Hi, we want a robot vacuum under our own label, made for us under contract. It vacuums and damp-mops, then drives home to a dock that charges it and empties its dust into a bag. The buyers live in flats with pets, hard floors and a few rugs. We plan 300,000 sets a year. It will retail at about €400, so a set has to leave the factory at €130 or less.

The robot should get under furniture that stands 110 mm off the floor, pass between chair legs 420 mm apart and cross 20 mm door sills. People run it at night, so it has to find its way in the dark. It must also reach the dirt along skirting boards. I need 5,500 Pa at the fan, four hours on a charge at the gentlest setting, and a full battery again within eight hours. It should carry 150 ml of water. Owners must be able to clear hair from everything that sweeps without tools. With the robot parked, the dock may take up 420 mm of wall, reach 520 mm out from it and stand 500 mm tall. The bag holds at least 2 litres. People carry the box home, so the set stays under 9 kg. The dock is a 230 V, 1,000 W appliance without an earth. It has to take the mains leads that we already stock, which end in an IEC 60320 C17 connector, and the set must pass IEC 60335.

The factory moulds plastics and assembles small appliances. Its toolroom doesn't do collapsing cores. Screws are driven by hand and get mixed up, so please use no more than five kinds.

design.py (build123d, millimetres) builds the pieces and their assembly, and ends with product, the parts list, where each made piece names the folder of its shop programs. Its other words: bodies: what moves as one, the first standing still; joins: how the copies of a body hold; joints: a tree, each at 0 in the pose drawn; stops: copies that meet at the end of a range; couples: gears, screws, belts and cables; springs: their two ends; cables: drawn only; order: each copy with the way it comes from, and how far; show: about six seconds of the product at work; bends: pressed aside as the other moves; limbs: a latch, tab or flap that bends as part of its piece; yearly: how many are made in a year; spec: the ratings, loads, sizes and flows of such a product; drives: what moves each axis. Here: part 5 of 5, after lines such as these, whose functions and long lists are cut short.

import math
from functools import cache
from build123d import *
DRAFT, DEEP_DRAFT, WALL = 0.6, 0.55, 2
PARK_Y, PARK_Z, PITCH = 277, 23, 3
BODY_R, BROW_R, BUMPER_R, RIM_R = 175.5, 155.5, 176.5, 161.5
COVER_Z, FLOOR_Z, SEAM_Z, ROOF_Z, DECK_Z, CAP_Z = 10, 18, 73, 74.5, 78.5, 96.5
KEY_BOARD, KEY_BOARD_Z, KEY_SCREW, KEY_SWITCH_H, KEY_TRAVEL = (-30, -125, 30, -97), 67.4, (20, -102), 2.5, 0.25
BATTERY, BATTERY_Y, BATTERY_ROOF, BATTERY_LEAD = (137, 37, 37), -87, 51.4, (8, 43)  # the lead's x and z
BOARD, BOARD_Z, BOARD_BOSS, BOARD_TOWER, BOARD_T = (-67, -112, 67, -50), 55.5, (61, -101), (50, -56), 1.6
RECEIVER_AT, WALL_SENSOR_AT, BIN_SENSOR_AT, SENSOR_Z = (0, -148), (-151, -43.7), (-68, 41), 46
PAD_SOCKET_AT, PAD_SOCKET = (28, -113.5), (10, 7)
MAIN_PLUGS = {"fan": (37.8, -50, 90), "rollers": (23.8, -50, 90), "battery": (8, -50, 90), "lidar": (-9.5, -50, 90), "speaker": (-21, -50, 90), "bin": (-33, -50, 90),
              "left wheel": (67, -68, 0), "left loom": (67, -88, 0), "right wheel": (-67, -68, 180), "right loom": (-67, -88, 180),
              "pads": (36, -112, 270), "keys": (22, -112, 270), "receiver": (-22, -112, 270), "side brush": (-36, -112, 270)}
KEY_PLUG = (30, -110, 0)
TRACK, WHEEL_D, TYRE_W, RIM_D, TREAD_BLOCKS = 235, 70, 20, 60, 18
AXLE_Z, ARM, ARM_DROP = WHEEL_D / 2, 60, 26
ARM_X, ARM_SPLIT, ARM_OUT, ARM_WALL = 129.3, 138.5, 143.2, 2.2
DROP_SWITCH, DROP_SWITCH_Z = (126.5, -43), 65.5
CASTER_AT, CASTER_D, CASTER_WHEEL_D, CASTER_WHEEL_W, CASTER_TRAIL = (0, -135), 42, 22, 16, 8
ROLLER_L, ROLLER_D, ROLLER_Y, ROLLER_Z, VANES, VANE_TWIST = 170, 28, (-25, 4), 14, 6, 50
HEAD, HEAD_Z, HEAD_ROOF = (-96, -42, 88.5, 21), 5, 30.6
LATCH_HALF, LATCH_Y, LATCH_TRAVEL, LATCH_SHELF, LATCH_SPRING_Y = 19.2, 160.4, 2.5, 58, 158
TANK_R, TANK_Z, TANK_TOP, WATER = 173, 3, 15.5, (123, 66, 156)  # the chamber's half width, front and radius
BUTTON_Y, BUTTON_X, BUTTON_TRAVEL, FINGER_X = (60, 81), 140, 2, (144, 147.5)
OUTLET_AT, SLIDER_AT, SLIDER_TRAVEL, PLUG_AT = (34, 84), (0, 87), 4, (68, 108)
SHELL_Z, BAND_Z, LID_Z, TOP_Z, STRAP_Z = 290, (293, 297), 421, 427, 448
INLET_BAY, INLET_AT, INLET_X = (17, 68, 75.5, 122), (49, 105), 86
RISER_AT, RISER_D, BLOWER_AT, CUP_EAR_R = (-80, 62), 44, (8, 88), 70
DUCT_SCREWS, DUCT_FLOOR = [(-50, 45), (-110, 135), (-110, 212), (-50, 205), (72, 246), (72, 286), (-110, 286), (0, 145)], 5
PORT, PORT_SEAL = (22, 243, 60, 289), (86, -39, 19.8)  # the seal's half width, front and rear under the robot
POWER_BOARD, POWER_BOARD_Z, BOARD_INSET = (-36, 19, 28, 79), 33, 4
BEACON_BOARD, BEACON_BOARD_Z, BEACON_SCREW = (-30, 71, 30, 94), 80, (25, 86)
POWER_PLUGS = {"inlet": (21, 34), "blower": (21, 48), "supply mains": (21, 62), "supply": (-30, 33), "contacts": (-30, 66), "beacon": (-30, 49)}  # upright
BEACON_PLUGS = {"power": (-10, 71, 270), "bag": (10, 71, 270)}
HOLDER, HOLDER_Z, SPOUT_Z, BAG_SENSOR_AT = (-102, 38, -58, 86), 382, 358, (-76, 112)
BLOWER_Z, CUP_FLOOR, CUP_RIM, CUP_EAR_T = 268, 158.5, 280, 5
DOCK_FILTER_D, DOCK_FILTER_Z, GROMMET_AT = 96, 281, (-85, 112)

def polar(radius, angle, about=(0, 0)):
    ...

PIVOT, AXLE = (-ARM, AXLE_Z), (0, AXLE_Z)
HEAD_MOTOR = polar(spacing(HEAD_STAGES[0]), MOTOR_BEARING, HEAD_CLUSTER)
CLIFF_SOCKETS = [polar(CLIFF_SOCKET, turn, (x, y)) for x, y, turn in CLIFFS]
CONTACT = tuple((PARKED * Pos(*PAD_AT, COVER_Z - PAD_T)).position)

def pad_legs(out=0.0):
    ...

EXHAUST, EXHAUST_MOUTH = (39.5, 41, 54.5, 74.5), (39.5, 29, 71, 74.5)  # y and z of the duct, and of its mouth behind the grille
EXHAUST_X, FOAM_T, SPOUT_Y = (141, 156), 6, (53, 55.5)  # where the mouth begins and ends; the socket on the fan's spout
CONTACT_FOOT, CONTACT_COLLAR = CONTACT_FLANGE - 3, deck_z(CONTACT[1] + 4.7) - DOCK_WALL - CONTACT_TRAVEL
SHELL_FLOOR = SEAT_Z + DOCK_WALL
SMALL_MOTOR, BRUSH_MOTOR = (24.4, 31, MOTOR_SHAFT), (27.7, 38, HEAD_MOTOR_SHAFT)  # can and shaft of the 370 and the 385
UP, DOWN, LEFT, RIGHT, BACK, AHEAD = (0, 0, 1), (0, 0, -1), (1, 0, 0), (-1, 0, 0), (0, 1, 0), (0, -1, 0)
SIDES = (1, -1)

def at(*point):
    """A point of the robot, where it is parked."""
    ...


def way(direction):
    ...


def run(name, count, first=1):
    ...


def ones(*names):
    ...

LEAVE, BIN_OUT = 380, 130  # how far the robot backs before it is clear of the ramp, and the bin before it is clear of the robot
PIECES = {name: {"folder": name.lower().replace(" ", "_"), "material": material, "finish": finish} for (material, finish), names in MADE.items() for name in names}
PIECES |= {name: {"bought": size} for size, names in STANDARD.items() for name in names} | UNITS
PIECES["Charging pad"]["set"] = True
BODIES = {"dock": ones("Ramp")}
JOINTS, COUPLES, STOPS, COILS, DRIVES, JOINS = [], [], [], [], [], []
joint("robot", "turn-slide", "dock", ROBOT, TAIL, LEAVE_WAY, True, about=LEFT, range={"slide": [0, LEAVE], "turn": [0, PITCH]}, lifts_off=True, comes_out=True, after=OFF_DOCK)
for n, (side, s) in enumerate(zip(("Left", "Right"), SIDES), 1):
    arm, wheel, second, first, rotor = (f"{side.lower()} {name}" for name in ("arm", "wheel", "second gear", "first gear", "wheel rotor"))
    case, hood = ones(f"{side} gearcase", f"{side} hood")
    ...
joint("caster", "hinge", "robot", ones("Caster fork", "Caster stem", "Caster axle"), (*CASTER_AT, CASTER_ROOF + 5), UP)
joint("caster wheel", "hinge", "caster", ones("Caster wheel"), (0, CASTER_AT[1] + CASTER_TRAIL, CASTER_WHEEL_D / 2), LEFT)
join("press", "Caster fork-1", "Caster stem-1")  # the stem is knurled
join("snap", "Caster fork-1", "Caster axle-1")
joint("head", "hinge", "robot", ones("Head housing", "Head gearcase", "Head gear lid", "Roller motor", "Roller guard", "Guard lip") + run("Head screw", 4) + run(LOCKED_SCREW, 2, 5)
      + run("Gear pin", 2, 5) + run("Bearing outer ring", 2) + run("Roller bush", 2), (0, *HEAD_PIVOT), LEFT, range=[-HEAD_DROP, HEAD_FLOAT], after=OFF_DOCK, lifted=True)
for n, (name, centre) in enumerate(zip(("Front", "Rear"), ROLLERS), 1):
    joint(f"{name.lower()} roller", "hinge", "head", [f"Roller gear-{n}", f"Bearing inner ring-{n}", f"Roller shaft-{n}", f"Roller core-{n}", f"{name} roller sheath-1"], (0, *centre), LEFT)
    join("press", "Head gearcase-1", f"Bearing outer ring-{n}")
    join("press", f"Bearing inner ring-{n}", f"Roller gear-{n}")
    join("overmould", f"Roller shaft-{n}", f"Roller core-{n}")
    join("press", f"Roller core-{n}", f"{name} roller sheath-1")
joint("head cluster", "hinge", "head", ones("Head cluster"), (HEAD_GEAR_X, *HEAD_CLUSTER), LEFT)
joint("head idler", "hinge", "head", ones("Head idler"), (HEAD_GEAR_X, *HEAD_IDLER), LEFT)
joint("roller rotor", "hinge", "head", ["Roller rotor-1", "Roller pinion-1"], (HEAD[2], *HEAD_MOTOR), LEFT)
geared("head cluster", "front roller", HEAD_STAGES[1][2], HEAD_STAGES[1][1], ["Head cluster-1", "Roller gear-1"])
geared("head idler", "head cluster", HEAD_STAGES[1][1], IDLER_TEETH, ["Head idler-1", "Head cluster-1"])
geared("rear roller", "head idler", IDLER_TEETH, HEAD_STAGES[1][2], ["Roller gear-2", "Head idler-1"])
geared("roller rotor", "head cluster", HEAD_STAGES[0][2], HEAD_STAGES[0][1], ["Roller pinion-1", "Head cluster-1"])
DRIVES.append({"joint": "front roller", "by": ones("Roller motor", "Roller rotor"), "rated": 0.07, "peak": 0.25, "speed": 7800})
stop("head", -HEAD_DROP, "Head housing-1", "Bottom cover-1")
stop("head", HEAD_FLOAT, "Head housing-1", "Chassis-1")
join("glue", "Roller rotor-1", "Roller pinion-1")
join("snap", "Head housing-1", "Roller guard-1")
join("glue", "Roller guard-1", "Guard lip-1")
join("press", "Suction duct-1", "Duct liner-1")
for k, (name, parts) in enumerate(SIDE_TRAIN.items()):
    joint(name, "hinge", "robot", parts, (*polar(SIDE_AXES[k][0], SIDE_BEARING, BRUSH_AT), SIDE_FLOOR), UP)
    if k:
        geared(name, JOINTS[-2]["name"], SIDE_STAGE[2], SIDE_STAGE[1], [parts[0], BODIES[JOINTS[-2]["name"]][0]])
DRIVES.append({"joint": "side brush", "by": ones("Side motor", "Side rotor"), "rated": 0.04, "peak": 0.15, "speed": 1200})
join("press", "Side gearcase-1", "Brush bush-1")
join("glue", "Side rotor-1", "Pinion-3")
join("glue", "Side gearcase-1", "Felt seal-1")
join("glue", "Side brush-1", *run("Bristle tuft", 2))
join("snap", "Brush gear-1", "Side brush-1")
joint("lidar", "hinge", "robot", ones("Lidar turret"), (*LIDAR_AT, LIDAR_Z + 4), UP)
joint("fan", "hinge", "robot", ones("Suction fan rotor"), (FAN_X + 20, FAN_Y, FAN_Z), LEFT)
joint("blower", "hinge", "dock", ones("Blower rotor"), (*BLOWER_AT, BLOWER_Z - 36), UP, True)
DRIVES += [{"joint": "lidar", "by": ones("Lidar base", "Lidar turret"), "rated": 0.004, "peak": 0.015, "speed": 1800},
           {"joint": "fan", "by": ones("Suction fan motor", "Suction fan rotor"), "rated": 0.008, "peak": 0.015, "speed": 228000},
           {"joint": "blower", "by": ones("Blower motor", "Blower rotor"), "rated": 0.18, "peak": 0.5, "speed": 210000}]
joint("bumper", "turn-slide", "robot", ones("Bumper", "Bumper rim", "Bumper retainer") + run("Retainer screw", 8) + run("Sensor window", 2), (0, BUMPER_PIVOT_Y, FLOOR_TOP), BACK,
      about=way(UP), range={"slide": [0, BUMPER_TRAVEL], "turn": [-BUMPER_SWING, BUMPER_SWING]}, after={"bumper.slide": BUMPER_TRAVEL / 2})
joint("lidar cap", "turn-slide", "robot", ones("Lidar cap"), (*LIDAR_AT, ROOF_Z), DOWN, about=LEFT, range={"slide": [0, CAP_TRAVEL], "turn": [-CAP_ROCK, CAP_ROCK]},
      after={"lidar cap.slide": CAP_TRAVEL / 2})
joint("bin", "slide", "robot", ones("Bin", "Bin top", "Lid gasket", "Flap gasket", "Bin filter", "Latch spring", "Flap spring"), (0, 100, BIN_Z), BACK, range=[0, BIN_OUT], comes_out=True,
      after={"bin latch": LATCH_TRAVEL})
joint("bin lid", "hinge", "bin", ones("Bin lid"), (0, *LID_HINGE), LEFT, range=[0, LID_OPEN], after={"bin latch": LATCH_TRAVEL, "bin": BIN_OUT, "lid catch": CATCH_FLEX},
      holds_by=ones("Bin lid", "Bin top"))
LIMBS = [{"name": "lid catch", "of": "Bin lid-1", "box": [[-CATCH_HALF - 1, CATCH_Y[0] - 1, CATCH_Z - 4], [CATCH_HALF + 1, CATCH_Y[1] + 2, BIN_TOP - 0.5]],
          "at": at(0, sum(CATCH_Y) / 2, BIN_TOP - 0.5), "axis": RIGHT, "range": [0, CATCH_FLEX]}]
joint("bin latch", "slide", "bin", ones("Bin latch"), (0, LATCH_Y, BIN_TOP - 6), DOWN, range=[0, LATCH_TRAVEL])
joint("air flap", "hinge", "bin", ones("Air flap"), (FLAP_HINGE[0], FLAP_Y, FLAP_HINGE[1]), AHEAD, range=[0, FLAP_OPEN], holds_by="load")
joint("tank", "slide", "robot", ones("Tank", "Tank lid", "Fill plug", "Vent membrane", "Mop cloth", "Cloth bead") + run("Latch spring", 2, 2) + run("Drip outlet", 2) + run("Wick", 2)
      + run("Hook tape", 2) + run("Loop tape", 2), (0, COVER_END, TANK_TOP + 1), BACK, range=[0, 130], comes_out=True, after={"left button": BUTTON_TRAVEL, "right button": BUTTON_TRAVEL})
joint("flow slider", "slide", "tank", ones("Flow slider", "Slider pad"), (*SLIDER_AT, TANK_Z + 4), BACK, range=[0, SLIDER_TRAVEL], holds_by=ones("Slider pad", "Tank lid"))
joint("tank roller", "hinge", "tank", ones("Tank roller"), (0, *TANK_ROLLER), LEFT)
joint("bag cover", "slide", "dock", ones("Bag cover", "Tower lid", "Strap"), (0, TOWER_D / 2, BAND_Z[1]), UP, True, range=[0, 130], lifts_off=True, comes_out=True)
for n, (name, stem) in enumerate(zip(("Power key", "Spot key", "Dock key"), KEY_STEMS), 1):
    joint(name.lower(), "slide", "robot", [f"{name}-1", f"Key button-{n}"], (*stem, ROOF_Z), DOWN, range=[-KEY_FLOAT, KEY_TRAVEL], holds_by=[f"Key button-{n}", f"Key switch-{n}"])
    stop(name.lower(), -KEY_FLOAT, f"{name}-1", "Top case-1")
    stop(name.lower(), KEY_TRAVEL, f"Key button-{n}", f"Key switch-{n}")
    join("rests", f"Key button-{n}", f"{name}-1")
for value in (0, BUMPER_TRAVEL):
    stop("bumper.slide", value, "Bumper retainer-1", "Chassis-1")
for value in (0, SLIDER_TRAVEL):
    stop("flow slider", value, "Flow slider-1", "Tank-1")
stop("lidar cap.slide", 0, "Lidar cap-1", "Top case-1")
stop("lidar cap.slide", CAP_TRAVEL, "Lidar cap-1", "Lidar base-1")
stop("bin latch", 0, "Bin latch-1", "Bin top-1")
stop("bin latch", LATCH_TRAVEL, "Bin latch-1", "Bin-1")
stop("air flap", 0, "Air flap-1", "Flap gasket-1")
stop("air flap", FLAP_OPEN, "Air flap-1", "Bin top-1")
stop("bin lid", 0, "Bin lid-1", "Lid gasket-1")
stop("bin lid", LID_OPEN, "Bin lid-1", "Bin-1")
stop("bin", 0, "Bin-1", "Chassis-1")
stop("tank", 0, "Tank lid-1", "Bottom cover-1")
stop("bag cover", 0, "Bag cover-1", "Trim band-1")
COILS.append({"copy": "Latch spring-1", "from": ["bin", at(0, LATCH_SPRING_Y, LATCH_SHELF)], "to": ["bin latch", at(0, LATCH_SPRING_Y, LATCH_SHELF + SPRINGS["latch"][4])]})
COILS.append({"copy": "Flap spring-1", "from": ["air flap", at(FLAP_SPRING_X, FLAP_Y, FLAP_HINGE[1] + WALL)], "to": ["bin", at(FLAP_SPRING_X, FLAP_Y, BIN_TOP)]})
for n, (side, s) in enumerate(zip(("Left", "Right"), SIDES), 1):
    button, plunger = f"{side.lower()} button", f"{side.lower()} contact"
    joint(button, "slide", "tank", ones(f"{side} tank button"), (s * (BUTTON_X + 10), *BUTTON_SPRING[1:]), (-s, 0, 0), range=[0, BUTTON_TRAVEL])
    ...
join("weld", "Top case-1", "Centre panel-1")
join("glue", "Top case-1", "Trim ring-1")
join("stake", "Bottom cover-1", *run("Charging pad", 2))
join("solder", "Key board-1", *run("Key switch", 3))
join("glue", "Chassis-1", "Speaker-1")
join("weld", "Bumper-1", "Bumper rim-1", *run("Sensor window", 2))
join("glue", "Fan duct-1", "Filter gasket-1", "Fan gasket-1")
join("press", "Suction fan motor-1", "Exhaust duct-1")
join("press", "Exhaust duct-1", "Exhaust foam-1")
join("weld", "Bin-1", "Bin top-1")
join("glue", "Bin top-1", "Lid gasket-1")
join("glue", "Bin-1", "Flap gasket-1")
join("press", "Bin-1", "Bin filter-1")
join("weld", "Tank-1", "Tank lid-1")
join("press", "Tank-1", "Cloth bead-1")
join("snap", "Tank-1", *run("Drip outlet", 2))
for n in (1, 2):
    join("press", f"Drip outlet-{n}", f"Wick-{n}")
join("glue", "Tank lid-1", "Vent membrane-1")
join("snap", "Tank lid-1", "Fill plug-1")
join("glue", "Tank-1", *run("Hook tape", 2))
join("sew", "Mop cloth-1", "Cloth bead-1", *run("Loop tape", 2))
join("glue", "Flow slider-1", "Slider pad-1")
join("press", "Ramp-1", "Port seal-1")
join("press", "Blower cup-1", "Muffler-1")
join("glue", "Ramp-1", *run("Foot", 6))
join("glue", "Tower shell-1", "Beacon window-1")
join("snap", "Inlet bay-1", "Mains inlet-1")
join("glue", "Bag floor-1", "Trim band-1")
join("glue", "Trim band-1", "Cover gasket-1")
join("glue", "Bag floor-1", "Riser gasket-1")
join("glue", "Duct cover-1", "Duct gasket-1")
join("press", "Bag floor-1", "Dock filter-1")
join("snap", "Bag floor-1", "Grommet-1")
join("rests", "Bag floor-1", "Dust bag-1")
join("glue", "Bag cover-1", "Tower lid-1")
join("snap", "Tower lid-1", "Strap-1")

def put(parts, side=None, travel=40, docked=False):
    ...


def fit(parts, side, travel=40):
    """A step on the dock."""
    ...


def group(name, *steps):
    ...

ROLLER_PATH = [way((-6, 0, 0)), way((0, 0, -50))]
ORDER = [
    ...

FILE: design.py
    # The leads to head, battery and cover hang out below, and are plugged in before these go in; the top case's are plugged in while it is held above.
    group("body", put("Chassis-1"), put("@Left arm", UP, 80), put("@Right arm", UP, 80), put(ones("Left hood", "Right hood"), UP, 60), put(run("Hood screw", 6), UP, 60),
          put(run("Slot switch", 4), UP, 60), put(run("Infrared sensor", 3), UP), put(run("Switch screw", 4) + run("Sensor screw", 3), UP, 60), put(run("Wheel spring", 2), UP),
          put("@side drive", UP, 80), put(run("Side drive screw", 3), UP, 60), put("Felt seal-1", DOWN), put("@caster", DOWN, 50), put("Caster stem-1", UP, 60),
          put("Speaker-1", UP, 70), put("@fan duct", UP, 60), put("@fan", UP, 70), put(run("Fan screw", 2), UP, 60), put("@duct", UP, 50),
          put("Main board-1", UP), put(run("Main board screw", 4), UP), put(run("Side grille", 2), UP, 70), put("@top", UP, 60), put(run("Case screw", 12), DOWN, 80),
          put(run("Bumper spring", 2), AHEAD), put("@bumper", AHEAD, 200), put("Bumper retainer-1", DOWN), put(run("Retainer screw", 8), DOWN),
          put("@head", DOWN, 80), put("Battery-1", DOWN, 60), put("@cover", DOWN), put(run("Cover screw", 8), DOWN), put("@brush", DOWN),
          {"put": ["@Front roller"], "path": ROLLER_PATH}, {"put": ["@Rear roller"], "path": ROLLER_PATH}, put("@guard", DOWN)),
    # The catches of bin and tank spring aside as the body slides over them.
    group("body with bin", put("@bin"), put("@body", AHEAD, 130) | {"aside": {"Bin latch-1": way((0, 0, -LATCH_TRAVEL))}}),
    group("robot", put("@tank"), put("@body with bin", AHEAD, 150) | {"aside": {"Left tank button-1": [-BUTTON_TRAVEL, 0, 0], "Right tank button-1": [BUTTON_TRAVEL, 0, 0]}}),
    group("tower", put("Tower shell-1"), fit("Beacon window-1", BACK, 30), fit(ones("Power board", "Power supply"), UP, 270), fit(run("Power board screw", 4) + run("Supply screw", 2), UP, 270),
          fit("Beacon board-1", UP, 220), fit(run("Beacon screw", 2), UP, 220), fit("Rear panel-1", UP, 250), fit(run("Panel screw", 2), UP, 250), fit("Cord plate-1", AHEAD),
          fit(run("Cord plate screw", 2), AHEAD), fit("Inlet bay-1", UP, 240), fit(run("Bay screw", 2), UP, 220), fit("Mains inlet-1", LEFT, 60)),
    group("blower cup", put("Blower cup-1"), fit(ones("Blower cradle", "Muffler"), UP, 130), fit(ones("Blower motor", "Blower rotor"), UP, 130), fit("Blower seal-1", UP)),
    group("bag floor", put("Bag floor-1"), fit("Grommet-1", UP, 60), fit("Riser gasket-1", DOWN), fit("@blower cup", DOWN, 140), fit(run("Cup screw", 4), DOWN, 130), fit("Trim band-1", UP, 60), fit("Cover gasket-1", UP, 60),
          fit(["Bag holder-1", "Infrared sensor-4"], UP, 60), fit([*run("Holder screw", 2), "Sensor screw-4"], UP, 100)),
    group("lid", put("Tower lid-1"), fit("Strap-1", UP)),
    group("bag cover", put("Bag cover-1"), fit("@lid", UP)),
    group("duct cover", put("Duct cover-1"), fit("Duct gasket-1", UP)),
    put("Ramp-1"), fit(run("Dock contact", 2), DOWN, 50), fit(run("Contact spring", 2), DOWN), fit("@duct cover", DOWN), fit(run("Duct screw", 8), DOWN), fit(run("Foot", 6), DOWN),
    put("Port seal-1", UP), fit("@tower", UP), fit(run("Tower screw", 4), DOWN), fit("Riser-1", UP, 280), fit("@bag floor", UP, 150), fit(run("Leg screw", 4), UP, 230),
    fit("Dock filter-1", UP, 80), fit("Dust bag-1", UP, 100), fit("@bag cover", UP, 130), {"put": ["@robot"], "path": [[0, 0, 7], [0, LEAVE, 0]]},
]


def cable(d, colours, points, body="robot", end=None):
    """A lead through these points, its cores side by side; the last point is on the body `end`, if that moves."""
    points, colours = [Vector(*(p if body == "dock" else at(*p))) for p in points], colours.split()
    steps = [(b - a).normalized() for a, b in zip(points, points[1:])]
    ways = [(a + b).normalized() for a, b in zip(steps[:1] + steps, steps + steps[-1:])]
    sides = [Vector(BACK) if abs(ways[0].Z) > 0.9 else ways[0].cross(Vector(UP))]
    for w in ways:
        sides.append((sides[-1] - w * sides[-1].dot(w)).normalized())
    bodies = [body] * (len(points) - 1) + [end or body]
    return [{"d": d, "finish": f"{colour} rubber",
             "through": [[on, [round(v, 2) for v in p + side * d * (k - (len(colours) - 1) / 2)], [round(v, 3) for v in w]] for on, p, w, side in zip(bodies, points, ways, sides[1:])]}
            for k, colour in enumerate(colours)]


def plug(place, board_z=BOARD_Z, lead=2):
    """The first two points of a lead that leaves a plug on a board's edge."""
    x, y, facing_way = place
    return [(*polar(r, facing_way, (x, y)), board_z + BOARD_T + 2.4) for r in (-2, lead)]


def upright(name):
    return [(*POWER_PLUGS[name], POWER_BOARD_Z + BOARD_T + z) for z in (8, 16)]


def main(name):
    return plug(MAIN_PLUGS[name])


def beside(side, *points):
    return [(side * x, y, z) for x, y, z in points]


def slack(centre, radius, z0, z1, a0, a1):
    """Loose turns of a lead, which let it be plugged in before its piece is in place."""
    steps = round(abs(a1 - a0) / 60)
    return [(*polar(radius, a0 + (a1 - a0) * k / steps, centre), z0 + (z1 - z0) * k / steps) for k in range(steps + 1)]


# Robot, 14.4 V, 4.5 A in use and 10.6 A at all peaks together: battery > five-pole Micro-Fit lead (two 8.5 A poles each way) > 12 A fuse on the main board
#   > main switch, a MOSFET that the power key or the dock turns on and the controller holds on. It feeds
#   both wheel motors (a DRV8871 bridge each, limited to 1.6 A; six-wire leads that also carry the Hall encoders to the controller's timers),
#   the roller motor (2.5 A peak, Micro-Fit plug, 4 A fuse) and the side motor (0.6 A peak, 1.5 A fuse) over low-side MOSFETs with shunts and freewheel diodes,
#   and the fan (3.5 A on a flat pack, Micro-Fit plug, 5 A fuse; own driver, four-wire lead with PWM and speed signal).
# Robot, 5 V 2 A from a step-down converter: lidar (six-wire lead: motor, serial data, cap switches) and the speaker's amplifier.
# Robot, 3.3 V 0.6 A from a regulator: controller, radio module, gyroscope, key board, receiver, bin sensor, and the two looms to the cliff sensors,
#   bumper switches, wheel-drop switches and wall sensor. There is no stop button: a wheel at the end of its drop or any key shuts the drivers off.
# Charging, 20 V 1.2 A: dock contacts > pads > socket in the bottom cover > two-wire lead > BQ24650 on the main board, which charges at 1.2 A to 16.7 V by itself,
#   wakes a pack that has shut off, and stops outside the thermistor's window.
# Dock, 230 V 4.5 A: inlet > fuse on the power board > 16 A relay with a snubber > blower, and > the 20 V supply.
#   The mains leads end in VH plugs: two poles for the blower, three for the inlet, four for the supply. Only the outer poles are wired, so none closes the circuit in a wrong socket.
# Dock, 20 V 1.2 A: supply > power board > charge switch > contacts; 5 V 0.1 A from there to the beacon board's emitters, and 3.3 V to its controller and the bag sensor.
#   The charge switch is off while the blower's relay is on. The supply's lead ends in a two-pole XH plug, the contacts' in a three-pole one with its middle pole empty.
POWER, SIGNAL, MAINS = "red black", "white grey", "brown blue"
LEADS = [
    cable(1.8, POWER, main("battery") + [(7, -41, 58), (2, -35.5, 53), (-8, -33, 48), (-19, -37, 44), (-23, -46, 42), (-17, -54, 42), (-7, -55, 43), (1.5, -55.5, 43), (7.5, -61.5, 43),
                                         (BATTERY_LEAD[0], -69, BATTERY_LEAD[1])]),
    cable(1.4, POWER, main("fan") + [(37.3, -45.5, 60), (40.5, -39, 60.5), (49, -34.5, 64), (64, -30, 69), (78, -20, 70.5), (86, 10, 68), (96, 27, 56), (99.5, 41, 44), (102, 50, 38), (108, 54.5, 35), (114, 58.5, 35)]),
    cable(1.4, POWER, main("rollers") + [(22, -41, 58), (20, -34, 52), (23, -30, 44), (31, -32, 40), (39, -34, 44), (41, -29.5, 52), (43, -24, 55.5),
                                         (HEAD[2] - BRUSH_MOTOR[1] - 2.5, HEAD_MOTOR[0], 56)], end="head"),
    cable(1, SIGNAL, main("lidar") + [(-9, -41, 60.5), (-3, -32, 61.5), (10, -24, 62), (16, -11, 62), (6, 0, 62), (-12, 0, 62), (-25, -9, 62.5), (-31, -21, 62.5), (-33, -30, 61),
                                      (-37.5, -34.5, 56), (-44, -35, 54)]),
    cable(0.8, SIGNAL, main("speaker") + [(-25, -40, 60), (-42, -21, 58), (-70, 5, 52), (-96, 27, 47), (-101.5, 42, 45), (-110, 56, 38), (-117, 63, 28), (-122, 65.5, 25)]),
    cable(0.8, SIGNAL, main("bin") + [(-36, -40, 58), (-41, -24, 55), (-50, 0, 52), (-60, 30, 51), (-61, 45, 51)]),
    cable(0.8, SIGNAL, main("receiver") + [(-20, -124, 59), (-10, -140, 53), (-7, -147, 51), (-7, -152, 51)]),
    cable(0.8, SIGNAL, main("keys") + [(21, -122, 60), (15, -130, 60.5), (3, -133, 61), (-5, -139, 62), (1, -146, 63), (16, -144, 64), (32, -138, 65), (39.5, -128, 66.5),
                                       (40.5, -117, 68.5), (38, -110.5, 70.5)] + plug(KEY_PLUG, KEY_BOARD_Z)[::-1]),
    cable(1.1, POWER, main("side brush") + [(-37, -122, 61), (-46, -131, 65), (-62, -131, 70), (-74, -128, 71), (-80, -127, 70)]),
    cable(1.2, POWER, main("pads") + [(37.5, -119, 57)] + slack((33, -120), 6.5, 51, 31, -60, -600) + [(*PAD_SOCKET_AT, z) for z in (23, FLOOR_Z - 4.6)]),
    cable(1.2, "red", [(*pad_legs(1.4)[0], 14.4), (37.5, -117.5, 15.6), (PAD_SOCKET_AT[0] + PAD_SOCKET[0] / 2, -114, 16)]),
    cable(1.2, "black", [(*pad_legs(1.4)[2], 14.4), (-36, -115, 14.5), (-26, -109.5, 14.5), (0, -109, 14.5), (14, -110, 15.6), (PAD_SOCKET_AT[0] - PAD_SOCKET[0] / 2, -113, 16)]),
    cable(0.8, SIGNAL, main("right loom") + beside(-1, (76, -90, 61), (100, -95, 64), (125, -91, 64), (143, -80, 63), (152, -64, 62), (157, -52, 60), (158.5, -48, 55))),
]
for side, s in zip(("left", "right"), SIDES):
    loom, out = main(f"{side} loom"), [(76, -90, 61), (100, -95, 64)]
    LEADS += [
        cable(1.3, POWER, main(f"{side} wheel") + beside(s, (71, -68, 59.7), (76.5, -67.5, 56), (78.5, -66, 50), (79.5, -63, 42), (84, -60.5, 36), (89, -60, 35), (ARM_X - SMALL_MOTOR[1] - 5, *PIVOT)), end=f"{side} arm"),
        cable(0.8, SIGNAL, loom + beside(s, (75, -92, 59), (74.5, -104, 55), (72, -114, 53), *slack((65.5, -122), 5.5, 50, 35, -20, -440), *[(*CLIFF_SOCKETS[0], z) for z in (26, FLOOR_Z - 4)])),
        cable(0.8, SIGNAL, loom + beside(s, (74, -92, 58), (72, -106, 53.5), (65, -113.5, 52.5), (57.5, -120, 48), (56.5, -130, 42), (61, -136.5, 36), (62, -137, 31))),
        cable(0.8, SIGNAL, loom + beside(s, *out, (125, -91, 64), (143, -80, 63), (149.5, -66, 62), (150.5, -38, 60), *slack((155.5, -27), 5, 55, 36, 180, -240),
                                         *[(*CLIFF_SOCKETS[1], z) for z in (27, FLOOR_Z - 4)])),
        cable(0.8, SIGNAL, loom + beside(s, *out, (110, -84, 66), (113, -66, 67), (115.5, -54, 68), (DROP_SWITCH[0] - 5.5, -50, 68))),
    ]
LEADS += [cable(d, colours, points, "dock") for d, colours, points in (
    (2.2, MAINS, upright("inlet") + [(24, 38, 75), (36, 45, 98), (54, 49, 106), (INLET_X - 17, INLET_AT[0], 107)]),
    (1.8, MAINS, upright("supply mains") + [(x, 62, z) for x, z in (polar(14, a, (35, 58)) for a in range(180, -1, -45))] + [(49, 62, SHELL_FLOOR + 28)]),
    (2.2, MAINS, upright("blower") + [(23, 50, 80), (28, 53, 100)] + slack((8, 54), 22, 112, 134, 40, 760) + [(12, 62, 140), (8, 54.5, 150), (8, 54, CUP_FLOOR + 14)]),
    (1.4, POWER, upright("supply") + [(-34, 36, 58), (-41, 50, 60), (-41, 74, 52), (-37, 88, 46), (-26, 93.6, 44), (0, 93.6, 44), (26, 93.6, 44), (42, 92, 48), (60, 88, 58), (76, 79, 64),
                                     (85, 72, 61), (87, 70, SHELL_FLOOR + 28)]),
    (1, SIGNAL, upright("beacon") + [(-26, 50, 68), (-15, 55, 81), (-10, 63, 84)] + plug(BEACON_PLUGS["power"], BEACON_BOARD_Z)[::-1]),
    (0.8, SIGNAL, plug(BEACON_PLUGS["bag"], BEACON_BOARD_Z) + [(5, 63, 87), (-14, 64, 92), (-34, 78, 104), (-50, 90, 128), (-57, 101, 160)]
     + slack((-72, 110), 13, 178, 210, 20, 860) + [*[(*GROMMET_AT, z) for z in (240, 286, 296)], (-83.5, 115, 303), (-78, 118.5, 305.5), (-72, 119, 305.5)]))]
for side, colour, s in zip(("left", "right"), ("red", "black"), SIDES):
    x, y = s * CONTACT[0], CONTACT[1]
    LEADS.append(cable(1.2, colour, upright("contacts") + [(-25, 71, 58), (-12, 82, 56), (s * 1.5, 87.5, 42), (s * 1.5, 88, 28), (s * 1.5, 88, 19), (s * 7, 96, 10), (s * 32, 122, 8), (x, 133, 6.8)]
                       + [(x, *polar(4.5, a, (y - 4.5, 11))) for a in (-90, -60, -30, 0)] + [(x, y, CONTACT_FOOT)], "dock", f"{side} contact"))
ROLL = math.degrees(LEAVE / AXLE_Z)

product = {
    "name": "Robot vacuum with mop and auto-empty dock",
    "yearly": 300000,
    "pieces": PIECES,
    "bodies": BODIES,
    "joins": JOINS,
    "joints": JOINTS,
    "stops": STOPS,
    "couples": COUPLES,
    "limbs": LIMBS,
    "springs": COILS,
    "drives": DRIVES,
    "cables": [core for lead in LEADS for core in lead],
    "bends": [["Suction duct-1", "Head housing-1"], ["Suction duct-1", "Bin-1"], ["Port seal-1", "Caster wheel-1"],
              *[[soft, other] for soft in ["Side brush-1", *run("Bristle tuft", 2)] for other in ones("Ramp", "Port seal")]],
    "order": ORDER,
    "show": [
        {"move": {"blower": 3600}, "seconds": 0.8, "steady": True},
        {"move": {"robot.slide": LEAVE, "left wheel": -ROLL, "right wheel": -ROLL, "caster wheel": -ROLL * WHEEL_D / CASTER_WHEEL_D, "lidar": 720}, "seconds": 1.8},
        {"move": {"robot.turn": PITCH, "lidar": 900}, "seconds": 0.4},
        {"move": {"front roller": 2160, "side brush": 1080, "lidar": 2160, "fan": 7200}, "seconds": 1.6, "steady": True},
        {"move": {"robot.turn": 0}, "seconds": 0.4},
        {"move": {"robot.slide": 0, "left wheel": 0, "right wheel": 0, "caster wheel": 0, "lidar": 2880}, "seconds": 1.8},
    ],
    "spec": {"size": [2 * BUMPER_R, None, STRAP_Z], "grams": 7800, "volts": 230, "watts": 1000, "run_hours": 4,
             "flows": [{"of": "air", "in": at(0, sum(ROLLER_Y) / 2, HEAD_ROOF), "out": at(EXHAUST_X[0] + 5, (EXHAUST[0] + EXHAUST[2]) / 2, SENSOR_Z)},
                       {"of": "air", "in": [sum(PORT[::2]) / 2, sum(PORT[1::2]) / 2, DUCT_FLOOR + 8], "out": [HOLDER[2] + 20, RISER_AT[1], SPOUT_Z], "bore": 14},
                       {"of": "water", "in": at(*PLUG_AT, TANK_TOP - 5), "out": at(*OUTLET_AT, TANK_Z + WALL + 0.8)}]},
}
